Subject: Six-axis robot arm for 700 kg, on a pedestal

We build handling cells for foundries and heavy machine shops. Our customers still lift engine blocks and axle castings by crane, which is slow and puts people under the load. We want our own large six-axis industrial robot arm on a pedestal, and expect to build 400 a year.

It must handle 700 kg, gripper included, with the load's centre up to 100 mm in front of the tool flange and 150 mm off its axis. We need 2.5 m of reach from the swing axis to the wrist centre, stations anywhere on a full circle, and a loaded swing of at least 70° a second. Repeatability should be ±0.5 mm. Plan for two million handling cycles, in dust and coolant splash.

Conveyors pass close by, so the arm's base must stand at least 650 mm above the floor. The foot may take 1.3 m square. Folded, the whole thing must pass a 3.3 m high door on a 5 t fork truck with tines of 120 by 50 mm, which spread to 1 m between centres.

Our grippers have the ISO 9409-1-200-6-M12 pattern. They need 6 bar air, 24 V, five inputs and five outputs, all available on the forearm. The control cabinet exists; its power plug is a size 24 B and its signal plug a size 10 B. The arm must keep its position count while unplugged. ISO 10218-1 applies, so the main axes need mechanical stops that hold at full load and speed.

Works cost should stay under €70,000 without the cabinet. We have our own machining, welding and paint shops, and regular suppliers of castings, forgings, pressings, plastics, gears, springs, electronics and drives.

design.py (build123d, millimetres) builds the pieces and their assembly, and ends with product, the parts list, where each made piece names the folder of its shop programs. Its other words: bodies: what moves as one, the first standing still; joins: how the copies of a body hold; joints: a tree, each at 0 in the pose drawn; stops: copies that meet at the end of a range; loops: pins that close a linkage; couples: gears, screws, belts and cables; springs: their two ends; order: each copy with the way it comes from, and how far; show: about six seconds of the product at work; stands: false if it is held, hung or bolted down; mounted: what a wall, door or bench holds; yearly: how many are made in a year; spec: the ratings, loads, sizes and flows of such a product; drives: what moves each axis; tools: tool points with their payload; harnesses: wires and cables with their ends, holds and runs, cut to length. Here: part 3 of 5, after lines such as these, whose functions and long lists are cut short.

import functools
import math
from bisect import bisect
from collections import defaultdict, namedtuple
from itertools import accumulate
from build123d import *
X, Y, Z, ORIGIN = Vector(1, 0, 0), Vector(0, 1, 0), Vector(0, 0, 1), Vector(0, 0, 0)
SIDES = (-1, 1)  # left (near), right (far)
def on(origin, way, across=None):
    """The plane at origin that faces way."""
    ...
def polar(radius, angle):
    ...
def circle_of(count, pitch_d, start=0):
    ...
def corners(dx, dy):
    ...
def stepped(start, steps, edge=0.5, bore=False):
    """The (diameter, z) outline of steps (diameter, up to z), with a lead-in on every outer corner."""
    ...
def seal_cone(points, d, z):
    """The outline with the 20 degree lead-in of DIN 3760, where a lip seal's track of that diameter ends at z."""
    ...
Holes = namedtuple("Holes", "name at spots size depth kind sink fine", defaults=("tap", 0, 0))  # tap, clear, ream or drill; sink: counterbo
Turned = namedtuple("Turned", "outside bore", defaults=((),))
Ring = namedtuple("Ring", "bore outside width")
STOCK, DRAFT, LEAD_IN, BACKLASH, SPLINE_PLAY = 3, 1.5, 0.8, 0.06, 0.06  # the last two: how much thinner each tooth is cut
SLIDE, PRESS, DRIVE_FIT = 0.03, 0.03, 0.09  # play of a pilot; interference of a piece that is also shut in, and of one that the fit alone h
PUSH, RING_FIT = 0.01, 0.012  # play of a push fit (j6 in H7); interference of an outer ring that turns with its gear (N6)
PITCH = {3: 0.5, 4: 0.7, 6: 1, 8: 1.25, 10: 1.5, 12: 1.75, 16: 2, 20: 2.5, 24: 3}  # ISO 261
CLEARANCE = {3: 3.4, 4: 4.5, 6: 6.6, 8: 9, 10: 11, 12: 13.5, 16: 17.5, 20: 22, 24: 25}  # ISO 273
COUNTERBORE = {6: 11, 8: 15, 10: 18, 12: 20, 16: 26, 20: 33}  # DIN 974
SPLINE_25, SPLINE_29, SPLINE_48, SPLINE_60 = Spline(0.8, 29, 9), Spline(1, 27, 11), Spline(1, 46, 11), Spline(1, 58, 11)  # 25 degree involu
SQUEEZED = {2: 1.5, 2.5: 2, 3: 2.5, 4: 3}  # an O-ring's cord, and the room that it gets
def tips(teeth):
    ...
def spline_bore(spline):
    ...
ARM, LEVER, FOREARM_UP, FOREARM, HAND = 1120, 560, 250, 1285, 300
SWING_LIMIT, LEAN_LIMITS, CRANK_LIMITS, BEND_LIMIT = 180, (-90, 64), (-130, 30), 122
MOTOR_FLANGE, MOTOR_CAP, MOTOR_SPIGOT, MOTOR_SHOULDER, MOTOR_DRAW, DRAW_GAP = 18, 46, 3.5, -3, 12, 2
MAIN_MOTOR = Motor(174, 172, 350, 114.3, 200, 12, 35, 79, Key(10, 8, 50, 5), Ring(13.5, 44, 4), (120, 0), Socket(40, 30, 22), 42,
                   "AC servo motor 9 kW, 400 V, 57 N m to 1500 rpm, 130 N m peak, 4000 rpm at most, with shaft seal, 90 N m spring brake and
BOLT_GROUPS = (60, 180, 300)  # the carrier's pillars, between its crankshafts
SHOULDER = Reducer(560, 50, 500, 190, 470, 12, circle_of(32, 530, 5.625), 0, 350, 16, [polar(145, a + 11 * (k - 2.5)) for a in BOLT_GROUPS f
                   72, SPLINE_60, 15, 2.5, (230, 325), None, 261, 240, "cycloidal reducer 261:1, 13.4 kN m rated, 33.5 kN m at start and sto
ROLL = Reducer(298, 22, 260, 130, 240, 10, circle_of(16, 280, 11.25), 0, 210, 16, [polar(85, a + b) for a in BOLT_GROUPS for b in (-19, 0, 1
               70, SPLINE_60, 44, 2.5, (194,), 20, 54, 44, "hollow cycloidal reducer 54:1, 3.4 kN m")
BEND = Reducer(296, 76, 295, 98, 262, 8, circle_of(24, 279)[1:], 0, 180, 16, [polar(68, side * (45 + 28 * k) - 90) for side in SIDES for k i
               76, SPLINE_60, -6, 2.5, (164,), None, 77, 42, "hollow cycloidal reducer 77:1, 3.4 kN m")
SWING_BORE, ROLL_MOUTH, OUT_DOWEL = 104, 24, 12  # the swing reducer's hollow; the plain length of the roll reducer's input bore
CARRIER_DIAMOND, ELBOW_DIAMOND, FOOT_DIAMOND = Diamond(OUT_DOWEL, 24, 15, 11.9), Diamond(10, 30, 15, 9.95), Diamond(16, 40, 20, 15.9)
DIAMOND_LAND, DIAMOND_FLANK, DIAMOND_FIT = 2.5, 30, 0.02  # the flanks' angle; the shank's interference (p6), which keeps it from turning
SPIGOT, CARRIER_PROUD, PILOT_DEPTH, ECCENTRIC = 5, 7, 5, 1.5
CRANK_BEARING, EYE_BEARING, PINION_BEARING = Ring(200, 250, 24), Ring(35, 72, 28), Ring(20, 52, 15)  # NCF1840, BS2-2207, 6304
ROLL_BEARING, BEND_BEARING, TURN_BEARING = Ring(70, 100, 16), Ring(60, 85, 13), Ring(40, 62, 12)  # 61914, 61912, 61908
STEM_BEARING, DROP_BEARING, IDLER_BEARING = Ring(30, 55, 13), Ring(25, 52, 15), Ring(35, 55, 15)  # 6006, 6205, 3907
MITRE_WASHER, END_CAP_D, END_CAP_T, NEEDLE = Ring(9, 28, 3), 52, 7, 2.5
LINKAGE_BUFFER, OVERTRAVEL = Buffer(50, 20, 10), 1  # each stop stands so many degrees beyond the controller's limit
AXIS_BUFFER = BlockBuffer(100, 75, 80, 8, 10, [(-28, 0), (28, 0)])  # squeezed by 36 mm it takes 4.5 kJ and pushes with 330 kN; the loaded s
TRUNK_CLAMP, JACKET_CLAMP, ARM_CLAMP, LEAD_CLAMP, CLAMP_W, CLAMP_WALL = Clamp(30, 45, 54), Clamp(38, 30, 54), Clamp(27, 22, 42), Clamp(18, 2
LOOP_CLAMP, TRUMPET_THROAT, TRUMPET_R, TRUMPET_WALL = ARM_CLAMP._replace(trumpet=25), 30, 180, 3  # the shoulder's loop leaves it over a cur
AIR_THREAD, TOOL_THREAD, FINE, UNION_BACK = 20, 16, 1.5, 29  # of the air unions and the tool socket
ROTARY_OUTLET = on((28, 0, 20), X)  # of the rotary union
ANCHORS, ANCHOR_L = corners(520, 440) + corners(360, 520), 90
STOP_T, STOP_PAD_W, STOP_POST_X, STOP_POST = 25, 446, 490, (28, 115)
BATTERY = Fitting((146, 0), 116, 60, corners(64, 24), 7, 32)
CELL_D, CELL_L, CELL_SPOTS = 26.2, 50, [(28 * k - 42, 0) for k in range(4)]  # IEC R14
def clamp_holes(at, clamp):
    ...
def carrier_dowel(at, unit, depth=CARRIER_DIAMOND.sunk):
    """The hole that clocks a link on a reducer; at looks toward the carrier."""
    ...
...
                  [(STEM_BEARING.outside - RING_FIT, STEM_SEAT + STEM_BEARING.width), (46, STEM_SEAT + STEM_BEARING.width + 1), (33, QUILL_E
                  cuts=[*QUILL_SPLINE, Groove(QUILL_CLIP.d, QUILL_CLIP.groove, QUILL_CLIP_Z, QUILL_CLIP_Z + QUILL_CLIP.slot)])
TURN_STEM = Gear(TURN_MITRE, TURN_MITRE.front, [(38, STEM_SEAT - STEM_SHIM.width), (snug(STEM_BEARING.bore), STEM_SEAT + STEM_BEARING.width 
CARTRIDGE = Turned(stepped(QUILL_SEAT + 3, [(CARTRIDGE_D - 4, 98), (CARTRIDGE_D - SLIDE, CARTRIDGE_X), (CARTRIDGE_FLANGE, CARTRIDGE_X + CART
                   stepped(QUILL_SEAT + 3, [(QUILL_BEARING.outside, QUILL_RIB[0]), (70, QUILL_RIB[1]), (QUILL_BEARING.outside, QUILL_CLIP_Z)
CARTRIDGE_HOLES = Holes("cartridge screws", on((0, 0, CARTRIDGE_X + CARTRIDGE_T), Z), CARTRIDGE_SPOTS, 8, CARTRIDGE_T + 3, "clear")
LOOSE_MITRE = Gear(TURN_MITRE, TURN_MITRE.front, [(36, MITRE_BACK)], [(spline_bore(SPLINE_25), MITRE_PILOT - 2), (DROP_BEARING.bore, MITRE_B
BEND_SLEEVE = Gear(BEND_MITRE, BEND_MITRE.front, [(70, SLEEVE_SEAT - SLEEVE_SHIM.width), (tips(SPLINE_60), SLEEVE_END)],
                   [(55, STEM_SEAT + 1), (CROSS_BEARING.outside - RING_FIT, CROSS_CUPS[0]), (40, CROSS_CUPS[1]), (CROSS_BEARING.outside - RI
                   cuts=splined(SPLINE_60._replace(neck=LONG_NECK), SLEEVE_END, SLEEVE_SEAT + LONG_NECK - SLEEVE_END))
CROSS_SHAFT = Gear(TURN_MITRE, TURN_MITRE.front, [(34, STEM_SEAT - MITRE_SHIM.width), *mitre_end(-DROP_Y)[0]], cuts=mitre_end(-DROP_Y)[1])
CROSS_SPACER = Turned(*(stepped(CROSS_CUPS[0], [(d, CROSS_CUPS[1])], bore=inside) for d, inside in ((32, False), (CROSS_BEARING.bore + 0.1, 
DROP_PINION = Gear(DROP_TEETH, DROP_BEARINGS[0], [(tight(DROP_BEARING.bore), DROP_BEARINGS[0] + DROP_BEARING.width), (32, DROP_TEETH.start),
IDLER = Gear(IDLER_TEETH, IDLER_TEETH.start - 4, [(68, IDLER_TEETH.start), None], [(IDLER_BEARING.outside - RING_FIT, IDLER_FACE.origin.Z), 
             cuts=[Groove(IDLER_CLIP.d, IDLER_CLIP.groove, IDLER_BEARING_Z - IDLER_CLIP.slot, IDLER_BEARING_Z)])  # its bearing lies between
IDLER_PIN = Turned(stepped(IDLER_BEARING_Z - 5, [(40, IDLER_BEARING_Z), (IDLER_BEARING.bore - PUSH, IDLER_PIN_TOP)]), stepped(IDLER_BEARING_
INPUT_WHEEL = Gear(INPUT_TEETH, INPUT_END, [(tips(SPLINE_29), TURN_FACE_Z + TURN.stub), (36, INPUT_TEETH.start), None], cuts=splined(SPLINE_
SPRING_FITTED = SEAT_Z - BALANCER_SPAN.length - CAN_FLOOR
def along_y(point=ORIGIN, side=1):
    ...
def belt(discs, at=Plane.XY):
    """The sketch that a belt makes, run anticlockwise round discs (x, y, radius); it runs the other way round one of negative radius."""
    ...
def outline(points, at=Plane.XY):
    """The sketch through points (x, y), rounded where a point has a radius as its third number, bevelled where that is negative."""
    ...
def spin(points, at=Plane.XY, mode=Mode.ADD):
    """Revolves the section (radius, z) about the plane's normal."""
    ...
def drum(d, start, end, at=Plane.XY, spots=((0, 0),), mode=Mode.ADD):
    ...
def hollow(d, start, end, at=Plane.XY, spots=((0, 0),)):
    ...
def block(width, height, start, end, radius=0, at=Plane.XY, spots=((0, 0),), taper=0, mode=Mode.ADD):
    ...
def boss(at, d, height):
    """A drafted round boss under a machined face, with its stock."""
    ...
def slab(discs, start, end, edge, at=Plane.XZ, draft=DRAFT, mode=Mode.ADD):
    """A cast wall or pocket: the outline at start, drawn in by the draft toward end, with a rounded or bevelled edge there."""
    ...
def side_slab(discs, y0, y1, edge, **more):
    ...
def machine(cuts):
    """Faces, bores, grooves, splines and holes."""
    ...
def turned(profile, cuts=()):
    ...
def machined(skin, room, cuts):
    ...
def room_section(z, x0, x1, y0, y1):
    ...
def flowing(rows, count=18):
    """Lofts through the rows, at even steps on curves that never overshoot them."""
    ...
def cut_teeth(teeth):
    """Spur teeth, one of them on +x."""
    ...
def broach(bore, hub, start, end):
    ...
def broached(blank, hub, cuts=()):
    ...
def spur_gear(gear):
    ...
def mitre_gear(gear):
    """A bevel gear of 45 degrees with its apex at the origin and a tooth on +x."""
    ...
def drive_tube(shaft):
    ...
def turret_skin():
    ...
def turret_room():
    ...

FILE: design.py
def make_turret():
    return machined(turret_skin(), turret_room(), TURRET_CUTS + TURRET_DRILLED)


def make_centre_gear():
    with BuildPart() as gear:
        drum(tips(CENTRE_TEETH), 0, CENTRE_TEETH.end)
        hollow(CENTRE_WINDOW, 0, CENTRE_TEETH.end, spots=CENTRE_WINDOWS)
        machine(CENTRE_CUTS)
        cut_teeth(CENTRE_TEETH)
    return gear.part


def make_swing_pinion():
    return spur_gear(SWING_PINION)


def make_pinion_pin():
    return turned(PINION_PIN)


def make_union_plate():
    with BuildPart() as plate:
        extrude(belt(UNION_PLATE), UNION_PLATE_T, dir=Z)
        machine(UNION_PLATE_HOLES)
    return plate.part


def make_fork_pocket():
    with BuildPart() as tube:
        block(POCKET_W, POCKET_H, -POCKET_L / 2, POCKET_L / 2, 2 * POCKET_WALL, Plane.YZ)
        block(POCKET_W - 2 * POCKET_WALL, POCKET_H - 2 * POCKET_WALL, -POCKET_L / 2, POCKET_L / 2, POCKET_WALL, Plane.YZ, mode=Mode.SUBTRACT)
    return tube.part


def make_pocket_lug():
    with BuildPart() as lug:
        block(LUG_W, LUG_H, 0, LUG_T, 6)
        hollow(CLEARANCE[16], 0, LUG_T, spots=LUG_SPOTS)
    return lug.part


def motor_plate_skin():
    with BuildPart() as plate:
        spin(PLATE_SECTION)
    return plate.part


def make_motor_plate():
    return machined(motor_plate_skin(), None, PLATE_CUTS)


def make_motor_hub():
    return broached(MOTOR_HUB, MAIN_MOTOR.key, [MOTOR_HUB_TEETH])


# ======== Lower arm, crank and link
def hub_recess(side):
    """The reducer's case reaches in between the cheeks"""
    spin([(0, HUB_FACE - 3), (HUB_RECESS, HUB_FACE - 3, 6), (HUB_RECESS + 2, CHEEK_IN), (0, CHEEK_IN)], along_y(side=side), Mode.SUBTRACT)


@functools.cache
def lower_arm_skin():
    with BuildPart() as arm:
        flowing(ARM_ROWS)
        spin([(0, ARM_HUB_LEFT + 2), (ARM_WAIST_R - 3, ARM_HUB_LEFT + 2, 8), (ARM_WAIST_R, ARM_PARTING - 8), (ARM_HUB_R - 1, ARM_PARTING - 6), (ARM_HUB_R, ARM_PARTING),
              (ARM_HUB_R - 3, HUB_FACE - 3, 16), (0, HUB_FACE - 3)], along_y())
        for lug in ARM_LUGS:
            side_slab(lug, ARM_PARTING, LUG_SIDE, 5)
        hub_recess(1)
        spin([(0, -FORK_OUT - STOCK), (ARM_EAR_R - 3, -FORK_OUT - STOCK, 10), (ARM_EAR_R + 4, ARM_PARTING), (ARM_EAR_R - 1, FORK_OUT + STOCK, 10), (0, FORK_OUT + STOCK)], along_y((0, 0, ARM)))
        boss(on((0, HUB_FACE, 0), Y), 390, 12)
        boss(on((0, ARM_HUB_LEFT, 0), -Y), 290, 12)
        boss(SIDE_CLAMP, 68, 26)
        side_slab([(0, ARM, 75), (EAR_CLAMP.origin.X, EAR_CLAMP.origin.Z, 38)], ARM_PARTING, EAR_CLAMP.origin.Y + STOCK, 0)
        for at, width, depth, end in ((FOLD_BUFFER, 58, 80, -128), (ARM_BOSS, 44, 26, ARM_PARTING - 22), (ARM_BOSS, 44, 26, ARM_PARTING + 22)):
            lean = math.tan(math.radians(DRAFT)) * abs(ARM_PARTING - at.origin.Y)
            spots = [at.from_local_coords((across, 0, out - depth / 2)) for out, across in corners(depth / 2 + lean - 9, width / 2 + lean - 9)]
            side_slab([(spot.X, spot.Z, 9) for spot in spots], ARM_PARTING, end, 3)
    return arm.part


@functools.cache
def lower_arm_room():
    with BuildPart() as room:
        loft([room_section(*row) for row in ARM_ROOM], ruled=True)
        extrude(belt(ARM_FORK_POCKET, Plane.XZ), FORK_IN + 28, both=True)
        spin([(0, -10), (ARM_WAIST_R - 40, -10), (ARM_WAIST_R - 24, 6), (ARM_WAIST_R - 24, 72), (ARM_HUB_R - 24, 84), (ARM_HUB_R - 24, HUB_ROOM - 16), (ARM_HUB_R - 40, HUB_ROOM), (0, HUB_ROOM)], along_y())
        spin([(0, -30), (152, -30), (142, CRANK_SEAT_Y + 16, 10), (0, CRANK_SEAT_Y + 16)], along_y(), Mode.SUBTRACT)  # the crank bearing's closed housing
        drum(232, ARM_HUB_LEFT - 10, CRANK_SEAT_Y + 4, along_y())
        drum(122, -FORK_OUT - 10, FORK_OUT + 10, along_y((0, 0, ARM)))
        drum(200, HUB_ROOM - 6, HUB_FACE + 10, along_y())
        block(2 * ARM_HUB_R + 140, CABLE_SLOT[1] - CABLE_SLOT[0], -ARM_HUB_R - 40, CABLE_SLOT[2], spots=[(30, sum(CABLE_SLOT[:2]) / 2)])
        for x, z, length, width, side in ARM_WINDOWS:
            block(width, length, 110, 200, width / 2 - 1, along_y((x, 0, z), side))
        extrude(outline(ARM_THROAT, Plane.XZ), FORK_IN, both=True)
        block(120, 76, FORK_IN - 10 - EAR_CLAMP.origin.Y, -30, 0, EAR_CLAMP)  # the forearm's flange passes under the clamp's lug
    return room.part


def make_lower_arm():
    return machined(lower_arm_skin(), lower_arm_room(), ARM_CUTS + ARM_DRILLED)


@functools.cache
def crank_skin():
    with BuildPart() as crank:
        for side, plate in zip(SIDES, (CRANK_NEAR, CRANK_FAR)):
            side_slab(plate, side * GAP, side * (CLEVIS - STOCK), 12)
            side_slab(CRANK_TAIL, side * GAP, side * (TAIL + STOCK), 0)
            boss(on((LEVER, side * CLEVIS, 0), Y * side), 136, 10)
        for lug in CRANK_LUGS:
            side_slab(lug, CRANK_LUG_Y, -LUG_SIDE, 5)
        hub_recess(-1)
        spin([(0, GAP), (204, GAP), (200, HUB_FACE - 3, 8), (0, HUB_FACE - 3)], along_y(side=-1))
        boss(on((0, -HUB_FACE, 0), -Y), 380, 8)
        boss(on((0, -GAP, 0), Y), 250, 8)
        extrude(belt(CRANK_BRIDGE, Plane.XZ), GAP + 2, both=True)
    return crank.part


def crank_room():
    with BuildPart() as room:
        spin([(0, GAP - 10), (60, GAP - 10), (60, GAP + HUB_WALL), (166, GAP + HUB_WALL, 15), (166, HUB_ROOM, 15), (100, HUB_ROOM), (100, HUB_FACE + 10), (0, HUB_FACE + 10)], along_y(side=-1))
        for side, pocket in zip(SIDES, CRANK_POCKETS):
            side_slab(pocket, side * (GAP - 5), side * (CLEVIS - 38), 6)
        hollow(128, -CLEVIS, CLEVIS, along_y((LEVER, 0, 0)))
    return room.part


def make_crank():
    return machined(crank_skin(), crank_room(), [*CRANK_CUTS, CRANK_MARK])


def make_crank_journal():
    return turned(JOURNAL, [JOURNAL_THREADS])


def make_weight_plate():
    with BuildPart() as plate:  # with its casting it forms one block, which would be too thick to cast soundly
        extrude(belt(WEIGHT), WEIGHT_PLATE_T, dir=Z)
        hollow(18.5, 0, WEIGHT_PLATE_T, spots=WEIGHT_SPOTS)
    return plate.part


def counterweight_skin(side):
    with BuildPart() as weight:
        side_slab(WEIGHT, -side * STOCK, side * WEIGHT_T, 10, draft=2)
    return weight.part


def make_left_counterweight():
    return machined(counterweight_skin(-1), None, weight_cuts(-1) + weight_drilled(-1))


def make_right_counterweight():
    with BuildPart() as weight:
        mirror(make_left_counterweight(), Plane.XZ)
    return weight.part


@functools.cache
def link_skin():
    with BuildPart() as link:
        for side in SIDES:
            side_slab(LINK, 0, side * (LINK_HALF - 1), 8)
            for pocket in LINK_POCKETS:
                side_slab(pocket, side * LINK_HALF, side * LINK_WEB, 6, draft=4, mode=Mode.SUBTRACT)
            for z in (0, ARM):
                boss(on((0, side * LINK_HALF, z), Y * side), 136, 6)
    return link.part


def link_room():
    with BuildPart() as room:
        drum(98, -LINK_HALF - 10, LINK_HALF + 10, Plane.XZ, [(0, 0), (0, ARM)])
    return room.part


def make_link():
    return machined(link_skin(), link_room(), LINK_CUTS + LINK_DRILLED)


def make_link_pin():
    return turned(LINK_PIN, LINK_PIN_CUTS)


def make_pin_sleeve():
    return turned(PIN_SLEEVE)


# ======== Elbow and forearm
@functools.cache
def elbow_housing_skin():
    with BuildPart() as housing:
        for side in SIDES:
            side_slab(LEVER_OUTLINE, 0, side * LEVER_HALF, 12)
            side_slab(LEVER_POCKET, side * (LEVER_HALF + 1), side * (LEVER_HALF - 18), 5, draft=8, mode=Mode.SUBTRACT)
            boss(on((0, side * LUG_HALF, 0), Y * side), 124, 8)
            boss(on((LEVER, side * CLEVIS, 0), Y * side), 140, 45)
        boss(ELBOW_CLAMP, 68, 115)
        block(76, 60, -20, 0, 10, ELBOW_REST, taper=5)
        spin(ELBOW_BARREL, ROLL_AXIS)
        slab(GEAR_CASE, GEAR_RIM_X + STOCK, GEAR_WALL_X - 35, 30, ROLL_AXIS, 5)
    return housing.part


@functools.cache
def elbow_housing_room():
    with BuildPart() as room:
        spin([(0, NOSE_X - 10), (113, NOSE_X - 10), (113, 186, 15), (70, 202), (39, 202), (39, GEAR_WALL_X), (108, GEAR_WALL_X, 3), (108, GEAR_RIM_X + 10), (0, GEAR_RIM_X + 10)], ROLL_AXIS)
        drum(PINION_HOLE + 4, GEAR_WALL_X + 4, GEAR_RIM_X + 10, ROLL_AXIS, MOTOR_SPOTS.values())
        extrude(outline(LEVER_ROOM, Plane.XZ), LEVER_HALF - 34, both=True)
        extrude(outline(LEVER_SLOT, Plane.XZ), GAP, both=True)
        drum(100, 55 - LUG_HALF, LUG_HALF - 55, along_y())
    return room.part

def make_elbow_housing():
    return machined(elbow_housing_skin(), elbow_housing_room(), ELBOW_CUTS + ELBOW_DRILLED)


def make_elbow_pin():
    return turned(ELBOW_PIN)


def make_elbow_spacer():
    return turned(ELBOW_SPACER)


def make_trunnion():
    return turned(TRUNNION, [TRUNNION_HOLES, STUD_HOLE])


def gear_cover_blank():
    with BuildPart() as cover:
        for discs in (GEAR_COVER, SERVICE_EAR):
            extrude(belt(discs), GEAR_COVER_T, dir=Z)
        hollow(PINION_HOLE, 0, GEAR_COVER_T, spots=MOTOR_SPOTS.values())
    return cover.part


def make_gear_cover():
    return machined(gear_cover_blank(), None, GEAR_COVER_CUTS + GEAR_COVER_DRILLED)


def forearm_skin():
    with BuildPart() as tube:
        spin(FOREARM_SECTION)
        with BuildSketch(BELL_SEAT.offset(-BELL_GRIP)) as scallops:
            for spot in map(Vector, ROLL.spots):
                SlotCenterPoint(spot * 1.1, spot, SCALLOP)
        extrude(scallops.sketch, 40, dir=-Z, mode=Mode.SUBTRACT)
    return tube.part


def forearm_room():
    with BuildPart() as room:
        spin(FOREARM_ROOM)
    return room.part


def make_forearm():
    return machined(forearm_skin(), forearm_room(), FOREARM_CUTS + FOREARM_DRILLED)


def make_roll_shaft():
    return drive_tube(ROLL_SHAFT)


def make_bend_shaft():
    return drive_tube(BEND_SHAFT)


def make_turn_shaft():
    return drive_tube(TURN_SHAFT)


def make_roll_wheel():
    return spur_gear(ROLL_WHEEL)


def make_bend_wheel():
    return spur_gear(BEND_WHEEL)


def make_turn_wheel():
    return spur_gear(TURN_WHEEL)


def make_roll_pinion():
    return spur_gear(PINIONS["roll"])


def make_bend_pinion():
    return spur_gear(PINIONS["bend"])


def make_turn_pinion():
    return spur_gear(PINIONS["turn"])


# ======== Balancers
def eye(length, cuts):
    with BuildPart() as lug:
        drum(2 * EYE_R, -EYE_T / 2, EYE_T / 2, along_y())
        block(2 * EYE_R, EYE_T, 0, length)
        machine(cuts)
    return lug.part


def make_can_eye():
    return eye(-CAN_TOP, EYE_CUTS)


def make_rod_eye():
    return eye(ROD_EYE_L, [*EYE_CUTS, ROD_EYE_HOLE])


def make_ear_pin():
    return turned(EAR_PIN, [STUD_HOLE])


def make_eye_cap():
    return turned(EYE_CAP)


def make_can_head():
    return turned(CAN_HEAD, [CAN_HEAD_HOLES, JACK_HOLES])


def make_can_flange():
    return turned(CAN_FLANGE, [CAN_FLANGE_HOLES])


def make_can_tube():
    with BuildPart() as tube:
        drum(CAN_D, *CAN_TUBE)
        hollow(CAN_BORE, *CAN_TUBE)
    return tube.part


def make_can_bottom():
    return turned(CAN_BOTTOM, [CAN_VENTS])


def make_rod_guide():
    return turned(ROD_GUIDE)


def make_balancer_rod():
    with BuildPart() as rod:
        add(turned(ROD, ROD_FLATS))
        hollow(ROD_D, ROD_EYE_L - EYE_THREAD.relief, ROD_EYE_L)
        drum(EYE_THREAD.size - 1.4 * PITCH[EYE_THREAD.size], ROD_EYE_L - EYE_THREAD.relief, ROD_EYE_L)
    return rod.part


def make_spring_seat():
    return turned(SPRING_SEAT)


def coil(spring):
    with BuildPart() as tube:
        drum(spring.outer, 0, SPRING_FITTED - 2 * spring.step)
        hollow(spring.outer - 2 * spring.wire, 0, SPRING_FITTED - 2 * spring.step)
    return tube.part


def make_outer_spring():
    return coil(OUTER_SPRING)


def make_middle_spring():
    return coil(MIDDLE_SPRING)


def make_inner_spring():
    return coil(INNER_SPRING)


# ======== Wrist
def saddle(play=0):
    with BuildPart() as wedge:
        extrude(outline([(y + play, z + play) for y, z in SADDLE], Plane.YZ), SADDLE_HALF + play, both=True)
    return wedge.part


@functools.cache
def wrist_housing_skin():
    with BuildPart() as housing:
        spin([(0, 30), (95, 30), (NECK_R, 150, 200), (NECK_R, NECK_X + STOCK), (0, NECK_X + STOCK)], Plane.YZ)
        for side in SIDES:
            back, up = polar(1, side * (180 - BEND_LIMIT - 1))
            spin(HAND_SWEEP, on(ORIGIN, Vector(back, 0, up), Y), Mode.SUBTRACT)
            with Locations(Rot(0, side * (BEND_LIMIT + 1) + 90, 0)):
                add(saddle(4), mode=Mode.SUBTRACT)
        spin(WRIST_DRUM, along_y())
    return housing.part


@functools.cache
def wrist_housing_room():
    with BuildPart() as room:
        spin(WRIST_ROOM, along_y())
        block(120, 136, 101, 130, 55, Plane.YZ, mode=Mode.SUBTRACT)  # the cartridge's front seat
        drum(CARTRIDGE_D + 3, 60, 101, Plane.YZ)
        drum(CARTRIDGE_D + 4, 140, 240, Plane.YZ)
        block(130, 88, 140, 240, 43, Plane.YZ, [(28, 0)])
        block(190, 90, 178, 240, 44, Plane.YZ)
    return room.part


def make_wrist_housing():
    return machined(wrist_housing_skin(), wrist_housing_room(), WRIST_CUTS + WRIST_DRILLED)


@functools.cache
def bend_housing_skin():
    with BuildPart() as housing:
        add(saddle())
        spin([(0, CASE_IN - 1), (SADDLE_R, CASE_IN - 1), (SADDLE_R, 0), (0, 0)], along_y(), Mode.SUBTRACT)
        side_slab(SIDE_CASE, CASE_OUT - STOCK, CASE_IN - 1, 0, draft=0)
        spin(HAND_DISC)
        boss(on((0, CASE_IN, 0), Y), 206, 6)
    return housing.part


def bend_housing_room():
    with BuildPart() as room:
        spin([(0, CASE_OUT - 10), (86, CASE_OUT - 10), (86, CASE_FLOOR, 4), (50, CASE_FLOOR), (50, CASE_IN + 10), (0, CASE_IN + 10)], along_y())
        block(42, 110, -CASE_FLOOR + 2, 10 - CASE_OUT, 14, Plane.XZ, [(side * 62, -95) for side in SIDES])
        block(66, 60, -CASE_IN + PILOT_DEPTH - STOCK, 10 - CASE_OUT, 8, Plane.XZ, [(0, DROP_SEAT_Z + 8 - 30)], mode=Mode.SUBTRACT)  # the upper bearing's boss
        drum(DROP_BEARING.outside - 2 * STOCK, DROP_SEAT_Z - 10, -40, spots=[(0, DROP_Y)])
        drum(228, TURN_FACE_Z - 10, GEAR_ROOF_Z - 10)
        drum(190, TURN_FACE_Z, GEAR_ROOF_Z)
        block(149, 209, IDLER_TEETH.start - 7, GEAR_ROOF_Z, 74, spots=[(0, IDLER_Y + 30)])
        hollow(39, -5, STOCK, IDLER_FACE)
    return room.part


def make_bend_housing():
    return machined(bend_housing_skin(), bend_housing_room(), HAND_CUTS + HAND_DRILLED)


def make_side_cover():
    with BuildPart() as cover:
        extrude(belt(SIDE_COVER), SIDE_COVER_T, dir=Z)
        hollow(CLEARANCE[6], 0, SIDE_COVER_T, spots=SIDE_COVER_SPOTS)
    return cover.part


def make_drop_cap():
    with BuildPart() as cap:
        block(*DROP_CAP, 0, SIDE_COVER_T, 8)
        hollow(CLEARANCE[6], 0, SIDE_COVER_T, spots=DROP_CAP_HOLES.spots)
    return cap.part


def make_bearing_cartridge():
    return turned(CARTRIDGE, [CARTRIDGE_HOLES])


def make_bend_mitre_gear():
    return mitre_gear(BEND_QUILL)


def make_turn_mitre_shaft():
    return mitre_gear(TURN_STEM)


def make_bend_muff():
    return broached(BEND_MUFF, SPLINE_48)


def make_turn_muff():
    return broached(TURN_MUFF, SPLINE_29)


def make_turn_mitre_gear():
    return mitre_gear(LOOSE_MITRE)


def make_bend_sleeve():
    return mitre_gear(BEND_SLEEVE)


def make_cross_shaft():
    return mitre_gear(CROSS_SHAFT)


def make_drop_pinion():
    return spur_gear(DROP_PINION)


def make_bearing_spacer():
    return turned(CROSS_SPACER)


def make_idler_gear():
    return spur_gear(IDLER)


def make_idler_pin():
    return turned(IDLER_PIN)


def make_input_wheel():
    return spur_gear(INPUT_WHEEL)


def make_tool_flange():
    return turned(TOOL_FLANGE, [*FLANGE_CUTS, FLANGE_MARK])


# ======== Servo motors, bought: z = 0 on the flange, the shaft toward -z, the sockets on +x
def ball_track(pitch_d, ball, z, mode=Mode.ADD):
    with Locations((0, 0, z)):
        Torus(pitch_d / 2, ball / 2 + (0.03 if mode == Mode.SUBTRACT else 0), mode=mode)


def octagon(flats, start, end, taper=0):
    with BuildSketch(Plane.XY.offset(start)) as sketch:
        RegularPolygon(flats / 2, 8, major_radius=False, rotation=22.5)
        fillet(sketch.vertices(), 8)
    extrude(sketch.sketch, end - start, taper=taper)


def motor_bearings(motor):
    return 11, round(0.62 * motor.length)


def motor_socket(motor, encoder):
    """The middle of the mouth of the power socket or the M17 encoder socket; both look toward the flange."""
    size, out, apart = motor.socket
    return Vector(motor.body / 2 + out, -apart if encoder else apart, motor.length - MOTOR_CAP - (20 if encoder else size + 27))


def make_motor_housing(motor):
    front, rear = motor_bearings(motor)
    back, mouth = motor.length - MOTOR_CAP, motor_socket(motor, False)
    with BuildPart() as housing:
        block(motor.square, motor.square, 0, MOTOR_FLANGE, 14)
        drum(motor.pilot - SLIDE, -MOTOR_SPIGOT, 0)
        octagon(motor.body, MOTOR_FLANGE, 50)
        octagon(motor.body - 3, 50, rear)
        octagon(motor.body, rear, back)
        block(motor.socket.size + 17, motor.socket.size + 5, mouth.Z + 14, back - 8, 4, spots=[(mouth.X - 6, mouth.Y)])
        drum(motor.socket.size, mouth.Z, mouth.Z + 14, spots=[(mouth.X, mouth.Y)])
        lifting = on((-motor.body / 2, motor.body / 4, back - 30), -X)  # a boss for an eye bolt
        drum(20, -18, 1, lifting)
        hollow(8, -10, 1, lifting)
        hollow(motor.body - 18, 2 * front, rear - front)
        hollow(motor.body - 18, rear + front, back)
        hollow(motor.shaft + 20, -MOTOR_SPIGOT, back)
        for z in (front, rear):
            ball_track(motor.shaft + 16, 12, z, Mode.SUBTRACT)
        hollow(CLEARANCE[motor.screw], 0, MOTOR_FLANGE, spots=circle_of(4, motor.circle, 45))
    return housing.part


def make_motor_stator(motor):
    start, end, r, bore = 26, motor_bearings(motor)[1] - 15, motor.body / 2 - 9, 0.28 * motor.body
    with BuildPart() as stator:
        spin([(bore + 3, start), (r - 8, start), (r - 8, start + 18), (r, start + 18), (r, end - 18), (r - 8, end - 18), (r - 8, end), (bore + 3, end), (bore, end - 18), (bore, start + 18)])
    return stator.part


def make_motor_rotor(motor):
    front, rear = motor_bearings(motor)
    back = motor.length - MOTOR_CAP
    with BuildPart() as rotor:
        drum(motor.shaft - PUSH, -motor.shaft_l, MOTOR_SHOULDER)
        hollow(MOTOR_DRAW, -motor.shaft_l, 2.4 * MOTOR_DRAW - motor.shaft_l)  # DIN 332 D
        drum(motor.shaft + 12, MOTOR_SHOULDER, rear + 30)
        drum(0.56 * motor.body - 1.6, 44, rear - 33)  # magnets
        drum(motor.body - 50, rear + 22, rear + 30)  # brake disc
        drum(16, rear + 30, back + 20)
        drum(50, back + 18, back + 20)  # code disc
        with BuildSketch(on((motor.shaft / 2 - motor.key.depth, 0, 4 + motor.key.length / 2 - motor.shaft_l), X, Z)):
            SlotOverall(motor.key.length, motor.key.width)
        extrude(amount=motor.key.height)
        for z in (front, rear):
            ball_track(motor.shaft + 16, 12, z, Mode.SUBTRACT)
    return rotor.part


def make_motor_bearing(motor):
    with BuildPart() as balls:
        ball_track(motor.shaft + 16, 12, 0)
    return balls.part


def make_motor_brake(motor):
    z, r, bore = motor_bearings(motor)[1], motor.body / 2 - 9, motor.shaft / 2 + 10
    with BuildPart() as brake:
        spin([(bore, z + 14), (r, z + 14), (r, z + 66), (bore, z + 66), (bore, z + 30.2), (r - 12, z + 30.2), (r - 12, z + 21.8), (bore, z + 21.8)])
    return brake.part


def make_motor_encoder(motor):
    with BuildPart() as board:
        drum(80, motor.length - 24, motor.length - 22.4)
        block(14, 14, motor.length - 22.4, motor.length - 19, spots=[(20, 0), (-12, 14)])
    return board.part

def make_motor_cap(motor):
    back, mouth = motor.length - MOTOR_CAP, motor_socket(motor, True)
    with BuildPart() as cap:
        octagon(100, back + 10, motor.length, 5)
        fillet(cap.faces().sort_by(Axis.Z)[-1].edges(), 3)
        octagon(motor.body, back, back + 10, 5)
        block(mouth.X - 28, 22, back + 2, back + 24, 4, spots=[(mouth.X / 2 + 25, mouth.Y)])
        drum(17, mouth.Z, back + 2, spots=[(mouth.X, mouth.Y)])
        block(104, 104, back + 10, back + 20, 10, taper=3)  # the encoder's foot
        for z, spots in ((back + 10, circle_of(4, motor.body - 8, 22.5)), (back + 20, corners(43, 43))):  # socket screws
            drum(8, z, z + 4, spots=spots)
            with BuildSketch(Plane.XY.offset(z + 1.5)):
                with Locations(*spots):
                    RegularPolygon(2, 6, major_radius=False)
            extrude(amount=3, mode=Mode.SUBTRACT)
        hollow(80, back, motor.length - 6)
    return cap.part


# ======== Cycloidal reducers, bought: z = 0 at the input end, the output toward +z. Teeth and lobes are left off
def reducer_levels(unit):
    """Where the input plate and the two discs begin and end, and where the output plate begins."""
    return [round(share * unit.length, 1) for share in (0.14, 0.32, 0.33, 0.45, 0.46, 0.58, 0.59)]


def reducer_radii(unit):
    """Of the case's bore, the crankshafts' circle, a crankshaft and a main bearing's balls."""
    bore = round(0.43 * unit.body)
    return bore, round((bore + unit.input / 2) / 2 - (24 if unit is SHOULDER else 2)), round(unit.body / 26), round(unit.length / 14)


def seal_track(unit):
    return 2 * reducer_radii(unit)[0] - 20 if unit is SHOULDER else unit.carrier


def main_bearings(unit):
    return [round(share * unit.length) for share in (0.23, 0.69)]


def carrier_bolt(unit):
    """Length of a through bolt, and the level that its head bears on."""
    length = 10 * round((0.73 * unit.length + 1.5 * unit.out_screw) / 10)
    return length, unit.length + 1.5 * unit.out_screw - length


def carrier_thread(unit):
    return min(1.8 * unit.out_screw, unit.length - reducer_levels(unit)[6] - 7)


def case_port(unit):
    way = Vector(*polar(1, unit.port))
    return on(way * (unit.body / 2) + Z * (unit.length - 21), way, Z)


def pillars(unit, start, end, play=0, mode=Mode.ADD):
    radius, span = math.hypot(*unit.out_spots[0]), 28 if unit is SHOULDER else 20
    with BuildSketch(Plane.XY.offset(start)) as sketch:
        for angle in BOLT_GROUPS:
            SlotArc(Edge.make_circle(radius, start_angle=angle - span, end_angle=angle + span), 2 * (0.9 * unit.out_screw + play))
    extrude(sketch.sketch, end - start, dir=Z, mode=mode)


def make_reducer_case(unit):
    bore, _, _, ball = reducer_radii(unit)
    levels, flange_end = reducer_levels(unit), unit.seat + unit.flange_t
    with BuildPart() as case:
        add(turned(Turned(stepped(unit.seat - SPIGOT, [(unit.pilot - SLIDE, unit.seat), (unit.flange, flange_end), (unit.body - SLIDE, unit.length - CARRIER_PROUD)], LEAD_IN))))
        hollow(2 * bore, -SPIGOT, unit.length)
        drum(ball, levels[2], levels[5], spots=circle_of(40, 2 * bore, 4.5))  # the ring of pins
        for z in main_bearings(unit):
            ball_track(2 * bore - 1, 2 * ball, z, Mode.SUBTRACT)
        hollow(unit.screw if unit is ROLL else CLEARANCE[unit.screw], unit.seat, flange_end, spots=unit.spots)  # the roll reducer's flange is tapped
        if unit.port:
            hollow(10, bore - unit.body / 2 - 1, 0, case_port(unit))
        hollow(COUNTERBORE[unit.screw] + 2 * (unit is BEND), flange_end - unit.sink, unit.length, spots=unit.spots)  # the bend reducer's screws lie in open scallops
    return case.part


def make_reducer_carrier(unit):
    bore, orbit, crank, ball = reducer_radii(unit)
    levels = reducer_levels(unit)
    with BuildPart() as carrier:
        drum(2 * bore - 2, levels[0], levels[1])
        pillars(unit, levels[1], levels[6])
        drum(2 * bore - 2, levels[6], unit.length - CARRIER_PROUD - 9)
        add(turned(Turned(stepped(levels[6], [(unit.carrier - SLIDE, unit.length)], LEAD_IN))))
        if seal_track(unit) > unit.carrier:
            drum(seal_track(unit) - SLIDE, levels[6], unit.length - CARRIER_PROUD)
        for ring in unit.rings:
            spin([(ring / 2 + 0.35 * unit.cord + r, unit.length + z) for r, z in corners(0.65 * unit.cord, SQUEEZED[unit.cord])], mode=Mode.SUBTRACT)
        hollow(2 * crank, levels[0], levels[6] + 6, spots=circle_of(3, 2 * orbit))
        hollow(unit.input + 0.1, 0, unit.length if "hollow" in unit.name else unit.length - 10)
        hollow(OUT_DOWEL, unit.length - 16, unit.length, spots=[unit.dowel])
        for z in main_bearings(unit):
            hollow(unit.input + 6.1, z - 3.05, z + 3.05)
            ball_track(2 * bore - 1, 2 * ball, z, Mode.SUBTRACT)
        if unit.through:
            hollow(CLEARANCE[unit.out_screw], 0, unit.length, spots=unit.out_spots)
            hollow(COUNTERBORE[unit.out_screw], 0, carrier_bolt(unit)[1], spots=unit.out_spots)
        else:
            hollow(unit.out_screw, unit.length - carrier_thread(unit), unit.length, spots=unit.out_spots)
    return carrier.part


def make_reducer_input(unit):
    start, end = -unit.stub, unit.length - 14
    outside = stepped(start, [(unit.input, end)])
    with BuildPart() as gear:
        add(turned(Turned(seal_cone(outside, unit.input, start) if unit is ROLL else outside)))
        for z in main_bearings(unit):
            drum(unit.input + 6, z - 3, z + 3)  # its two bearings
        if unit.spline:
            mouth, wide = start + (ROLL_MOUTH if unit is ROLL else 2), tips(unit.spline) + 0.6
            hollow(spline_bore(unit.spline), start, end)
            spin([(0, start), (wide / 2 + 0.5, start), (wide / 2, start + 1.5), (wide / 2, mouth), (0, mouth)], mode=Mode.SUBTRACT)
            hollow(wide, mouth + 50, end)
            broach(wide, unit.spline, mouth, mouth + 50)
        else:  # a flange and a spigot for the centre gear
            drum(170, start, -8)
            drum(CENTRE_BORE - SLIDE, start - 12, start)
            hollow(CENTRE_HOLES.size, start, -8, spots=CENTRE_HOLES.spots)
            hollow(SWING_BORE, start - 12, end)
    return gear.part


def make_reducer_crankshaft(unit):
    _, orbit, crank, _ = reducer_radii(unit)
    levels = reducer_levels(unit)
    with BuildPart() as shaft:
        drum(2 * orbit - unit.input - 1, 1, levels[0] - 1)  # spur gear
        drum(2 * crank, 1, levels[6] + 6)
        for side, k in zip(SIDES, (2, 4)):
            drum(3 * crank, levels[k], levels[k + 1], spots=[(side * ECCENTRIC, 0)])
    return shaft.part


def make_reducer_disc(unit):
    bore, orbit, crank, ball = reducer_radii(unit)
    start, end = reducer_levels(unit)[2:4]
    with BuildPart() as disc:
        drum(2 * (bore - ECCENTRIC) - ball - 0.6, 0, end - start)
        hollow(unit.input + 4 * ECCENTRIC, 0, end - start)
        hollow(3 * crank, 0, end - start, spots=circle_of(3, 2 * orbit))
        pillars(unit, 0, end - start, ECCENTRIC + 0.5, Mode.SUBTRACT)
    return disc.part


def make_reducer_bearing(unit):
    bore, _, _, ball = reducer_radii(unit)
    with BuildPart() as balls:
        ball_track(2 * bore - 1, 2 * ball, 0)
    return balls.part


def make_reducer_seal(unit):
    return make_seal(Ring(seal_track(unit) - SLIDE - PRESS, 2 * reducer_radii(unit)[0], 8))


# ======== Standard parts
def make_seal(ring):
    r, R, w = ring.bore / 2, ring.outside / 2, ring.width
    with BuildPart() as seal:
        spin([(r + 1, 0), (R, 0), (R, w), (R - 1.5, w), (R - 1.5, 2), (r + 2.5, 2), (r + 2.5, w - 1), (r, w - 2)])
    return seal.part


def make_outer_ring(ring):
    pitch, ball = (ring.bore + ring.outside) / 2, min(0.6 * ring.width, 0.28 * (ring.outside - ring.bore))
    with BuildPart() as race:
        add(turned(Turned(stepped(0, [(ring.outside, ring.width)], 0.6))))
        hollow(pitch + 0.6 * ball, 0, ring.width)
        ball_track(pitch, ball, ring.width / 2, Mode.SUBTRACT)
    return race.part


def make_inner_ring(ring):
    pitch, ball = (ring.bore + ring.outside) / 2, min(0.6 * ring.width, 0.28 * (ring.outside - ring.bore))
    with BuildPart() as race:
        add(turned(Turned(stepped(0, [(pitch - 0.6 * ball, ring.width)], 0.3), stepped(0, [(ring.bore, ring.width)], 0.6, True))))
        ball_track(pitch, ball, ring.width / 2)
    return race.part


def make_cup(ring):
    slope = math.tan(math.radians(ring.angle))
    with BuildPart() as cup:
        spin([(0.04 - ring.apex * slope, 0), (ring.outside / 2, 0, ring.corner - 0.5), (ring.outside / 2, ring.cup), (0.04 + (ring.cup - ring.apex) * slope, ring.cup)])
    return cup.part


def make_cone(ring):
    half, long, r = math.radians(ring.angle - ring.lean), 0.68 * ring.cone, ring.bore / 2
    low, high = ring.width - 0.87 * ring.cone, ring.width - 0.19 * ring.cone  # the raceway lies between two ribs
    r_low, r_high = ((z - ring.apex) * math.tan(math.radians(ring.lean) - half) + 0.05 for z in (low, high))
    cage, flare = (ring.bore + ring.outside) / 4 + 0.2 * ring.roller, 0.41 * ring.cone * math.tan(math.radians(ring.lean))
    with BuildPart() as cone:
        with Locations((0, 0, (low + high) / 2)):
            Cone(cage - flare, cage + flare, 0.82 * ring.cone)
            Cone(cage - flare - 0.12 * ring.roller, cage + flare - 0.12 * ring.roller, 0.82 * ring.cone, mode=Mode.SUBTRACT)
        with Locations(*[Rot(0, 0, 360 * k / ring.rollers) * Pos(0, 0, ring.apex) * Rot(0, ring.lean, 0) * Pos(0, 0, ring.reach) for k in range(ring.rollers)]):
            Cone((ring.reach - long / 2) * math.tan(half), (ring.reach + long / 2) * math.tan(half), long)
        spin([(r, ring.width - ring.cone), (r_low + 0.12 * ring.roller, ring.width - ring.cone), (r_low + 0.12 * ring.roller, low), (r_low, low), (r_high, high),
              (r_high + 0.35 * ring.roller, high), (r_high + 0.35 * ring.roller, ring.width), (r, ring.width, ring.corner)])
    return cone.part


def make_needle_cup(ring):
    with BuildPart() as cup:
        Cylinder((ring.outside + PRESS) / 2, ring.width)
        fillet(cup.edges().filter_by(GeomType.CIRCLE), 0.8)
        Cylinder(ring.bore / 2 + NEEDLE, ring.width - 2, mode=Mode.SUBTRACT)
        Cylinder(ring.bore / 2 + 0.4, ring.width, mode=Mode.SUBTRACT)
    return cup.part


def make_needles(ring):
    pitch_d = ring.bore + NEEDLE
    with BuildPart() as cage:
        Cylinder(pitch_d / 2 + 0.5, ring.width - 2.2)
        Cylinder(pitch_d / 2 - 0.4, ring.width, mode=Mode.SUBTRACT)
        with PolarLocations(pitch_d / 2, round(2 * pitch_d / NEEDLE)):
            Cylinder(NEEDLE / 2 - 0.01, ring.width - 3.4)
    return cage.part


def make_end_cap():
    with BuildPart() as cap:
        drum(END_CAP_D, -END_CAP_T, 0)
        hollow(END_CAP_D - 5, -END_CAP_T, -2)
    return cap.part


def make_circlip(clip):
    inner, across = clip.groove / 2, (clip.gap + 2 * clip.hole) / 2
    with BuildPart() as ring:
        with BuildSketch():
            with Locations((0, 0.2 * clip.back)):
                Circle(inner + 0.8 * clip.back)
            with Locations(*[(side * across, -0.6 * inner) for side in SIDES]):
                Rectangle(2 * clip.hole, inner + clip.lug, align=(Align.CENTER, Align.MAX))
            Circle(inner + clip.lug, mode=Mode.INTERSECT)
            Circle(inner, mode=Mode.SUBTRACT)
            Rectangle(clip.gap, inner + 2 * clip.lug, align=(Align.CENTER, Align.MAX), mode=Mode.SUBTRACT)
            with Locations(*[(side * across, -math.sqrt((inner + clip.lug - clip.hole) ** 2 - across ** 2)) for side in SIDES]):
                Circle(clip.hole / 2, mode=Mode.SUBTRACT)
        extrude(amount=clip.thick)
    return ring.part


def make_bore_circlip(clip):
    outer, across = clip.groove / 2, (clip.gap + 2 * clip.hole) / 2
    with BuildPart() as ring:
        with BuildSketch():
            Circle(outer)
            with Locations((0, -0.2 * clip.back)):
                Circle(outer - 0.8 * clip.back, mode=Mode.SUBTRACT)
            Rectangle(clip.gap + 4 * clip.hole, outer, align=(Align.CENTER, Align.MAX))
            Circle(outer, mode=Mode.INTERSECT)
            Circle(outer - clip.lug, mode=Mode.SUBTRACT)
            Rectangle(clip.gap, clip.groove, align=(Align.CENTER, Align.MAX), mode=Mode.SUBTRACT)
            with Locations(*[(side * across, -math.sqrt((outer - clip.lug / 2) ** 2 - across ** 2)) for side in SIDES]):
                Circle(clip.hole / 2, mode=Mode.SUBTRACT)
        extrude(amount=clip.thick)
    return ring.part


def make_o_ring(bore, cord):
    with BuildPart() as ring:
        Torus((bore + cord) / 2, cord / 2)
    return ring.part


def hexagon(flats, start, end, mode=Mode.ADD):
    with BuildSketch(Plane.XY.offset(start)) as sketch:
        RegularPolygon(flats / 2, 6, major_radius=False)
    extrude(sketch.sketch, end - start, mode=mode)


def make_screw(size, length):
    head, socket = {3: (5.5, 2.5), 4: (7, 3), 6: (10, 5), 8: (13, 6), 10: (16, 8), 12: (18, 10), 16: (24, 14), 20: (30, 17)}[size]  # ISO 4762
    with BuildPart() as screw:
        spin([(0, -length), (size / 2, -length), (size / 2, 0), (head / 2, 0), (head / 2, 0.9 * size), (head / 2 - 0.1 * size, size), (0, size)])
        hexagon(socket, 0.45 * size, size, Mode.SUBTRACT)
    return screw.part


def make_set_screw(size, length):
    with BuildPart() as screw:
        spin([(0, -length), (size / 2, -length, -0.1 * size), (size / 2, 0), (0, 0)])
        hexagon(size / 2, -0.45 * length, 0, Mode.SUBTRACT)
    return screw.part


def make_lock_nut():
    with BuildPart() as nut:
        hexagon(36, 0, 21.5)
        spin([(0, 21.5), (16.9, 21.5), (16.9, 28.7, 2.5), (0, 28.7)])
        hollow(24, 0, 28.7)
    return nut.part


def make_base_bolt():
    with BuildPart() as bolt:
        drum(24, -70, 0)
        hexagon(36, 0, 15)
    return bolt.part


def make_nut(size, flats, height):
    with BuildPart() as nut:
        hexagon(flats, 0, height)
        hollow(size, 0, height)
    return nut.part


def make_washer(ring):
    with BuildPart() as washer:
        drum(ring.outside, 0, ring.width)
        hollow(ring.bore, 0, ring.width)
    return washer.part


def make_anchor():
    return turned(Turned(stepped(-ANCHOR_L, [(20, 0)])))


def make_dowel(d, length):
    return turned(Turned(stepped(0, [(d, length)], 0.1 * d)))


def make_diamond_dowel(pin):
    """z = 0 on the face that it stands in; the round shank ends just under it. The head bears on two lands, on the y axis."""
    neck, tip, slope = -1, pin.length - pin.sunk, math.tan(math.radians(DIAMOND_FLANK))
    half = (DIAMOND_LAND + slope * math.sqrt(pin.head ** 2 - DIAMOND_LAND ** 2)) / 2
    with BuildPart() as dowel:
        add(turned(Turned(stepped(-pin.sunk, [(pin.d + DIAMOND_FIT, neck), (pin.head, tip)], 0.1 * pin.d))))
        with BuildSketch(Plane.XY.offset(neck)) as relief:
            Circle(pin.d)
            Polygon((half, 0), (0, half / slope), (-half, 0), (0, -half / slope), align=None, mode=Mode.SUBTRACT)
        extrude(relief.sketch, tip - neck, dir=Z, mode=Mode.SUBTRACT)
    return dowel.part


def make_buffer(size):
    with BuildPart() as buffer:
        spin([(0, -12), (size.stud / 2, -12), (size.stud / 2, 0), (size.d / 2, 0), (size.d / 2 - 2, size.high, 4), (0, size.high)])
    return buffer.part


def make_block_buffer(size):
    with BuildPart() as buffer:
        block(size.long, size.wide, 0, size.high, 8, taper=1)
        fillet(buffer.faces().sort_by(Axis.Z)[-1].edges(), 3)
        machine([Holes("screws", Plane.XY.offset(size.high), size.spots, size.screw, size.high, "clear", size.high - size.plate)])
    return buffer.part


def make_eye_bolt():
    with BuildPart() as bolt:  # DIN 580 M12
        spin([(0, -20.5), (6, -20.5), (6, 0), (15, 0), (15, 3), (9, 10), (0, 10)])
        with Locations(Plane.XZ.location * Pos(0, 26)):
            Torus(21, 6)
    return bolt.part


def make_air_union():
    with BuildPart() as union:
        drum(AIR_THREAD, -GEAR_COVER_T, 0)
        hexagon(22, 0, 10)
        drum(17, -UNION_BACK, 14)  # release collars
        hollow(5, -UNION_BACK, 14)
    return union.part


def make_rotary_union():
    with BuildPart() as union:
        drum(AIR_THREAD, -12, 0)
        hexagon(24, 0, 9)
        drum(17, -UNION_BACK, 0)
        drum(21, 9, 31)
        drum(17, -ROTARY_OUTLET.origin.X, 0, ROTARY_OUTLET)
        hollow(6, -UNION_BACK, ROTARY_OUTLET.origin.Z + 4)
        hollow(5, -ROTARY_OUTLET.origin.X, 0, ROTARY_OUTLET)
    return union.part


def make_tool_socket():
    with BuildPart() as socket:
        drum(TOOL_THREAD, -10, 0)
        drum(13, -UNION_BACK, -10)
        hexagon(19, 0, 4)
        drum(15, 4, 15)
        hollow(12, 6, 15)
    return socket.part


def make_stop_post():
    with BuildPart() as post:
        spin([(0, -24), (8, -24), (8, 0), (STOP_POST[0] / 2, 0), (STOP_POST[0] / 2, STOP_POST[1], 4), (0, STOP_POST[1])])
    return post.part


def make_grease_nipple():
    with BuildPart() as nipple:
        spin([(0, -5.5), (5, -5.5), (5, 3), (2.4, 5), (2.4, 7), (3.25, 8.5), (2, 10.5), (0, 10.5)])
        hexagon(11, 0, 3)
    return nipple.part


def make_grease_plug():
    with BuildPart() as plug:
        drum(10, -8, 0)
        drum(14, 0, 3)
        hexagon(5, -2, 3, Mode.SUBTRACT)
    return plug.part


def clamp_top(clamp):
    return 5 * math.ceil((clamp.high + clamp.bore / 2 + 5) / 5)


def make_cable_clamp(clamp):
    with BuildPart() as halves:
        block(CLAMP_W, clamp.screws + 2 * CLAMP_WALL, 0, clamp_top(clamp), 3)
        hollow(clamp.bore, -CLAMP_W, CLAMP_W, on((0, 0, clamp.high), X))
        hollow(CLEARANCE[6], 0, clamp_top(clamp), spots=clamp_holes(Plane.XY, clamp).spots)
        if clamp.trumpet:
            with BuildSketch(Plane.XY.offset(clamp.high)):
                with BuildLine():
                    inside, outside = [CenterArc((CLAMP_W / 2, TRUMPET_THROAT / 2 + TRUMPET_R), TRUMPET_R - wall, -90, clamp.trumpet) for wall in (0, TRUMPET_WALL)]
                    for end in (0, 1):
                        Line(inside @ end, outside @ end)
                make_face()
            revolve(axis=Axis((0, 0, clamp.high), X))
    return halves.part


def make_panel_socket(fitting):
    with BuildPart() as socket:
        block(2 * max(fitting.screws)[0] + 10, 43, 0, fitting.flange, 4)
        block(fitting.width + 7, 43, fitting.flange, 29, 5)
        block(fitting.width - 1, fitting.height - 1, -fitting.back, 0, 3)
        drum(6, -27, 27, Plane.XZ, [(-22, 12), (22, 12)])  # latch pins
        block(fitting.width - 2, 34, 16, 29, 3, mode=Mode.SUBTRACT)
        hollow(CLEARANCE[4], 0, fitting.flange, spots=fitting.screws)
    return socket.part


def make_battery_box():
    with BuildPart() as box:
        block(140, 68, 0, 3, 4)
        block(BATTERY.width - 1, BATTERY.height - 1, -BATTERY.back, 0, 3)
        block(CELL_D + 0.2, CELL_L, 2.8 - CELL_D, 3, spots=CELL_SPOTS, mode=Mode.SUBTRACT)
        hollow(CLEARANCE[4], 0, 3, spots=BATTERY.screws)
    return box.part


def make_battery_lid():
    with BuildPart() as lid:
        block(140, 68, 3, BATTERY.flange, 4)
        hollow(CLEARANCE[4], 3, BATTERY.flange, spots=BATTERY.screws)
    return lid.part


def make_cell():
    return turned(Turned(stepped(-CELL_L / 2, [(CELL_D, CELL_L / 2 - 1.5), (7, CELL_L / 2)], 0.4)))


# ======== The pieces
YELLOW, BLACK, GREY, RED = "#f2cb0a paint", "#1c1c1e paint", "#3d3d3b paint", "#d4213a plastic"
IRON, MILD, S355, ALLOY, CASE_STEEL = "ductile iron", "mild steel S235", "structural steel S355", "alloy steel 42CrMo4", "case-hardening steel 16MnCr5"  # 42CrMo4 is bought quenched and tempered
MADE = [
    (MILD, BLACK, "Floor plate, Column, Table, Foot pad, Riser block"), (S355, BLACK, "Fork pocket, Pocket lug"), (MILD, GREY, "Connector panel, Union plate"), (S355, GREY, "Swing stop, Stop cheek, Crush tube"), (ALLOY, GREY, "Stop pawl"), (IRON, GREY, "Base"),
    (IRON, YELLOW, "Turret, Motor plate, Lower arm, Crank, Link, Elbow housing, Forearm, Wrist housing, Bend housing"), ("cast iron", YELLOW, "Left counterweight, Right counterweight"), (MILD, YELLOW, "Weight plate"),
    (S355, YELLOW, "Gear cover, Side cover, Drop cap, Can eye, Rod eye, Can head, Can flange, Can tube, Can bottom"), (S355, "bright steel", "Cable tube, Spring seat, Rod guide, Bearing spacer, Bearing cartridge"),
    (ALLOY, "blackened steel", "Link pin, Pin sleeve, Trunnion, Ear pin, Eye cap, Stop bar"), (ALLOY, "chrome", "Balancer rod"), ("steel C45", "bright steel", "Tool flange"),
    (ALLOY, "bright steel", "Crank journal, Elbow pin, Elbow spacer, Pinion pin, Idler pin, Motor hub, Roll shaft, Bend shaft, Turn shaft, Bend muff, Turn muff"),
    (ALLOY, "ground steel", "Centre gear, Swing pinion, Roll wheel, Bend wheel, Bend pinion, Turn wheel, Turn pinion, Idler gear"),
    (CASE_STEEL, "ground steel", "Roll pinion, Bend mitre gear, Turn mitre shaft, Bend sleeve, Cross shaft, Turn mitre gear, Drop pinion, Input wheel"),
    ("acetal (POM)", "black plastic", "Cable bush, Lower cable bush"), ("spring steel", "blackened steel", "Outer spring, Middle spring, Inner spring"), ("FR4", "green plastic", "Backup board")]
PIECES = {name: {"folder": name.lower().replace(" ", "_"), "material": material, "finish": finish} for material, finish, names in MADE for name in names.split(", ")}
PLACES, BODIES, JOINS, SHAPES = defaultdict(list), defaultdict(list), [], {}
ORDER = [[]]  # the steps, and those of each group that is being built aside
JOINTS, COUPLES, LOOPS, SPRINGS, DRIVES, STOPS = [], [], [], [], [], []


def thread(size, start, end, male=False, fine=0):
    return {"male": male, "d": size, "pitch": fine or PITCH[size], "from": list(start), "to": list(end)}


PIECES["Balancer rod"]["threads"] = [thread(t.size, (0, 0, z), (0, 0, z - t.end * t.length), True) for t, (_, z) in ((EYE_THREAD, ROD.outside[0]), (NUT_THREAD, ROD.outside[-1]))]
PIECES["Rod eye"]["threads"] = [thread(EYE_THREAD.size, (0, 0, ROD_EYE_L), (0, 0, ROD_EYE_L - ROD_EYE_HOLE.depth))]


def bought(piece, name, shape, *sizes, **facts):
    PIECES[piece], SHAPES[piece] = {"bought": name, **facts}, functools.partial(shape, *sizes)
    return piece


def place(piece, body, at, *joined, by="press"):
    """One more copy of the piece, on that body."""
    PLACES[piece].append(at)
    copy = f"{piece}-{len(PLACES[piece])}"
    BODIES[body].append(copy)
    JOINS.extend([copy, other, by] for other in joined)
    return copy


def put(copies, way=None, travel=150, path=None):
    step = {"put": [copies] if isinstance(copies, str) else list(copies)}
    ORDER[-1].append(step | ({"path": path} if path else {"from": list(way), "travel": travel} if way else {}))
    return copies


def aside():
    ORDER.append([])


def bring(name, way=None, travel=150, path=None):
    steps = ORDER.pop()
    ORDER[-1].append({"group": name, "steps": steps})
    put(f"@{name}", way, travel, path)


def axis_of(at):
    return Plane(at).z_dir


def screws(body, at, spots, size, length, painted=False, sideways=False):
    """Class 12.9, torqued, with thread locker."""
    piece = bought(f"{'Painted screw' if painted else 'Screw'} M{size}x{length}", f"ISO4762 M{size}x{length}", make_screw, size, length, finish=YELLOW if painted else "blackened steel")
    ring = {place(piece, body, at * Pos(x, y)): (at * Pos(x, y)).position.Y for x, y in spots}
    if not sideways:
        return put(ring, axis_of(at), length + 10)
    for side in SIDES:  # round a tube, half of them come from each side
        put([copy for copy, y in ring.items() if y * side > 0], path=[list(axis_of(at) * (length + 20)), [0, 900 * side, 0]])


def bolt(body, at, holes, length, painted=False):
    screws(body, at * holes.at.offset(-holes.sink).location, holes.spots, holes.size, length, painted)


def set_screws(body, places, size, length, finish="blackened steel"):
    put([place(bought(f"Set screw M{size}", f"ISO4026 M{size}x{length}", make_set_screw, size, length, finish=finish), body, at) for at in places], axis_of(places[0]), length + 10)


def ring_grams(ring, share):
    return round(share * 0.0045 * (ring.outside ** 2 - ring.bore ** 2) * ring.width)


def bearing(code, kind, ring, at, housing_body, housing, shaft_body, *shaft):
    clearance = {BEND_BEARING: " C3", PINION_BEARING: " C3", TURN_BEARING: " C4", STEM_BEARING: " C4"}.get(ring, "")
    name, taper = f"{kind} bearing {code}{clearance}, {ring.bore} x {ring.outside} x {ring.width}", kind == "taper roller"
    facts, grams = dict(material="bearing steel 100Cr6", finish="ground steel"), ring.grams if taper else (ring_grams(ring, 0.45), ring_grams(ring, 0.55))
    return [place(bought(f"Bearing {code} outer ring", name, make_cup if taper else make_outer_ring, ring, grams=grams[0], **facts), housing_body, at, *filter(None, [housing])),
            place(bought(f"Bearing {code} inner ring", name, make_cone if taper else make_inner_ring, ring, grams=grams[1], **facts), shaft_body, at, *shaft)]


def needle_bearing(ring, at, housing_body, housing, needle_body):
    code, at = f"HK{ring.bore}{ring.width}", at * Pos(0, 0, ring.width / 2)
    name, facts = f"drawn cup needle bearing {code}, {ring.bore} x {ring.outside} x {ring.width}", dict(material="bearing steel 100Cr6", finish="bright steel", grams=ring_grams(ring, 0.47))
    return [place(bought(f"Needle bearing {code} cup", name, make_needle_cup, ring, **facts), housing_body, at, housing),
            place(bought(f"Needle bearing {code} needles", name, make_needles, ring, **facts), needle_body, at)]


def seal(ring, body, at, housing):
    name = f"rotary shaft seal {ring.bore} x {ring.outside} x {ring.width}, type A, nbr"
    return place(bought(f"Shaft seal {ring.bore}x{ring.outside}", name, make_seal, ring, material="rubber NBR", finish="black rubber", grams=ring_grams(ring, 0.14)), body, at, housing)


def circlip(c, body, at):
    kind, shape = ("shaft circlip DIN 471", make_circlip) if c.groove < c.d else ("bore circlip DIN 472", make_bore_circlip)
    return place(bought(f"Circlip {c.d}", f"{kind} {c.d} x {c.thick}, groove {c.groove} x {c.slot}", shape, c, material="spring steel", finish="blackened steel", grams=c.grams, flexible=True), body, at)


def end_screw(ring, body, at, length):
    """A screw in a shaft's end draws a hub against its shoulder."""
    size = int(ring.bore) - 1
    piece = bought(f"Large washer {size}x{ring.outside}", f"large plain washer for M{size}, {ring.outside} x {ring.width}", make_washer, ring, material=MILD, finish="zinc steel", grams=ring_grams(ring, 1.37))
    put(place(piece, body, at), axis_of(at))
    screws(body, at * Pos(0, 0, ring.width), [(0, 0)], size, length)


def shim(ring, body, at):
    name = f"shim ring {ring.bore} x {ring.outside} x {ring.width}, steel, DIN 988"
    return place(bought(f"Shim {ring.bore}x{ring.outside}x{ring.width}", name, make_washer, ring, material="steel DC01", finish="bright steel", grams=ring_grams(ring, 1.37)), body, at)


def o_ring(body, at, bore, cord):
    """It is squeezed between the plane at and a face above it."""
    return place(bought(f"O-ring {bore}x{cord}", f"ORING {bore}x{cord}", make_o_ring, bore, cord), body, at * Pos(0, 0, SQUEEZED[cord] / 2))


def pilot_ring(unit, body, at):
    """The O-ring under the spigot of a reducer."""
    return o_ring(body, at * Pos(0, 0, unit.seat - SPIGOT - SQUEEZED[unit.cord]), 2 * int(unit.pilot / 2 - unit.cord), unit.cord)


def gland_ring(body, at, gland):
    return o_ring(body, at * gland.at.offset(-SQUEEZED[gland.cord]).location, gland.bore, gland.cord)


def grease(body, inlet=None, outlet=None):
    """Without an outlet, the old grease lifts a seal's lip."""
    nipple = bought("Grease nipple", "grease nipple M10, DIN 71412 A", make_grease_nipple, material=MILD, finish="zinc steel", grams=6, threads=[thread(10, (0, 0, 0), (0, 0, -5.5), True)])
    plug = bought("Grease plug", "screw plug M10 with hexagon socket", make_grease_plug, material=MILD, finish="zinc steel", grams=7, threads=[thread(10, (0, 0, 0), (0, 0, -8), True)])
    for piece, at in ((nipple, inlet), (plug, outlet)):
        if at:
            put(place(piece, body, at), axis_of(at), 20)


def each(at, holes):
    return [at * holes.at.location * Pos(x, y) for x, y in holes.spots]


def buffer(body, at, size=LINKAGE_BUFFER):
    piece = bought(f"Stop buffer {size.d}", f"urethane stop buffer {size.d} x {size.high} with stud M{size.stud}", make_buffer, size, material="TPU", finish="black rubber",
                   grams=round(0.0015 * size.d ** 2 * size.high), threads=[thread(size.stud, (0, 0, 0), (0, 0, -12), True)])
    return put(place(piece, body, at), axis_of(at), 20)


def block_buffer(body, at, size=AXIS_BUFFER):
    piece = bought(f"Stop buffer {size.wide}", f"urethane block buffer {size.long} x {size.wide} x {size.high}, 95 Shore A, bonded on a steel plate, 4.5 kJ", make_block_buffer, size, material="TPU", finish="black rubber", grams=1050)
    copy = put(place(piece, body, at), axis_of(at), 20)
    screws(body, at * Pos(0, 0, size.plate), size.spots, size.screw, 25)
    return copy


def diamond_dowel(pin, body, at, centre, housing):
    """Its lands stand square to the line from the centre that it clocks about."""
    name = f"diamond locating pin {pin.d} p6 x {pin.length}, head {pin.head} with lands of {DIAMOND_LAND}, hardened and ground"
    piece = bought(f"Diamond dowel {pin.d}x{pin.length}", name, make_diamond_dowel, pin, material="bearing steel 100Cr6", finish="ground steel", grams=round(0.005 * pin.d ** 2 * pin.length))
    line = Plane(at).to_local_coords(centre.position)
    put(place(piece, body, at * Rot(0, 0, math.degrees(math.atan2(line.Y, line.X))), housing), axis_of(at), pin.length + 10)


def dowels(pin, body, places, *housings):
    """A diamond dowel at the first place, and a round one of its size at the second; in one housing, or each in its own."""
    diamond_dowel(pin, body, *places, housings[0])
    piece = bought(f"Dowel {pin.d}x{pin.length}", f"ISO2338 {pin.d}x{pin.length}", make_dowel, pin.d, pin.length)
    put(place(piece, body, places[1] * Pos(0, 0, -pin.sunk), housings[-1]), axis_of(places[1]), pin.length + 10)


def link_dowel(unit, body, at, link):
    """It is pressed into the link on the bench, where an anvil backs it, and slides into the carrier; at looks toward the carrier."""
    diamond_dowel(CARRIER_DIAMOND, body, *each(at, carrier_dowel(Plane.XY, unit)), at, link)


def carrier_rings(unit, body, at):
    put([o_ring(body, at * Pos(0, 0, unit.length - SQUEEZED[unit.cord]), bore, unit.cord) for bore in unit.rings], axis_of(at))


def cable_clamp(body, at, clamp):
    """Gives the hold for the harness."""
    mouth, grams = (" with trumpet", 30) if clamp.trumpet else ("", 0)
    piece = bought(f"Cable clamp {clamp.bore}{mouth}", f"block cable clamp for {clamp.bore} mm{mouth}, two halves", make_cable_clamp, clamp, material="PP", finish="black plastic", grams=2 * clamp.bore + grams)
    copy = put(place(piece, body, at), axis_of(at), 20)
    screws(body, at * Pos(0, 0, clamp_top(clamp)), clamp_holes(Plane.XY, clamp).spots, 6, clamp_top(clamp) + 10)
    return {"by": copy, "at": list((at * Pos(0, 0, clamp.high)).position), "along": list(Plane(at).x_dir)}


def air_union(body, at):
    piece = bought("Air union", "bulkhead push-in union M20 x 1.5 for 10 mm tube, 10 bar", make_air_union, material="brass C360", finish="nickel", grams=55,
                   threads=[thread(AIR_THREAD, (0, 0, 0), (0, 0, -GEAR_COVER_T), True, FINE)])
    put(place(piece, body, at), axis_of(at), 60)
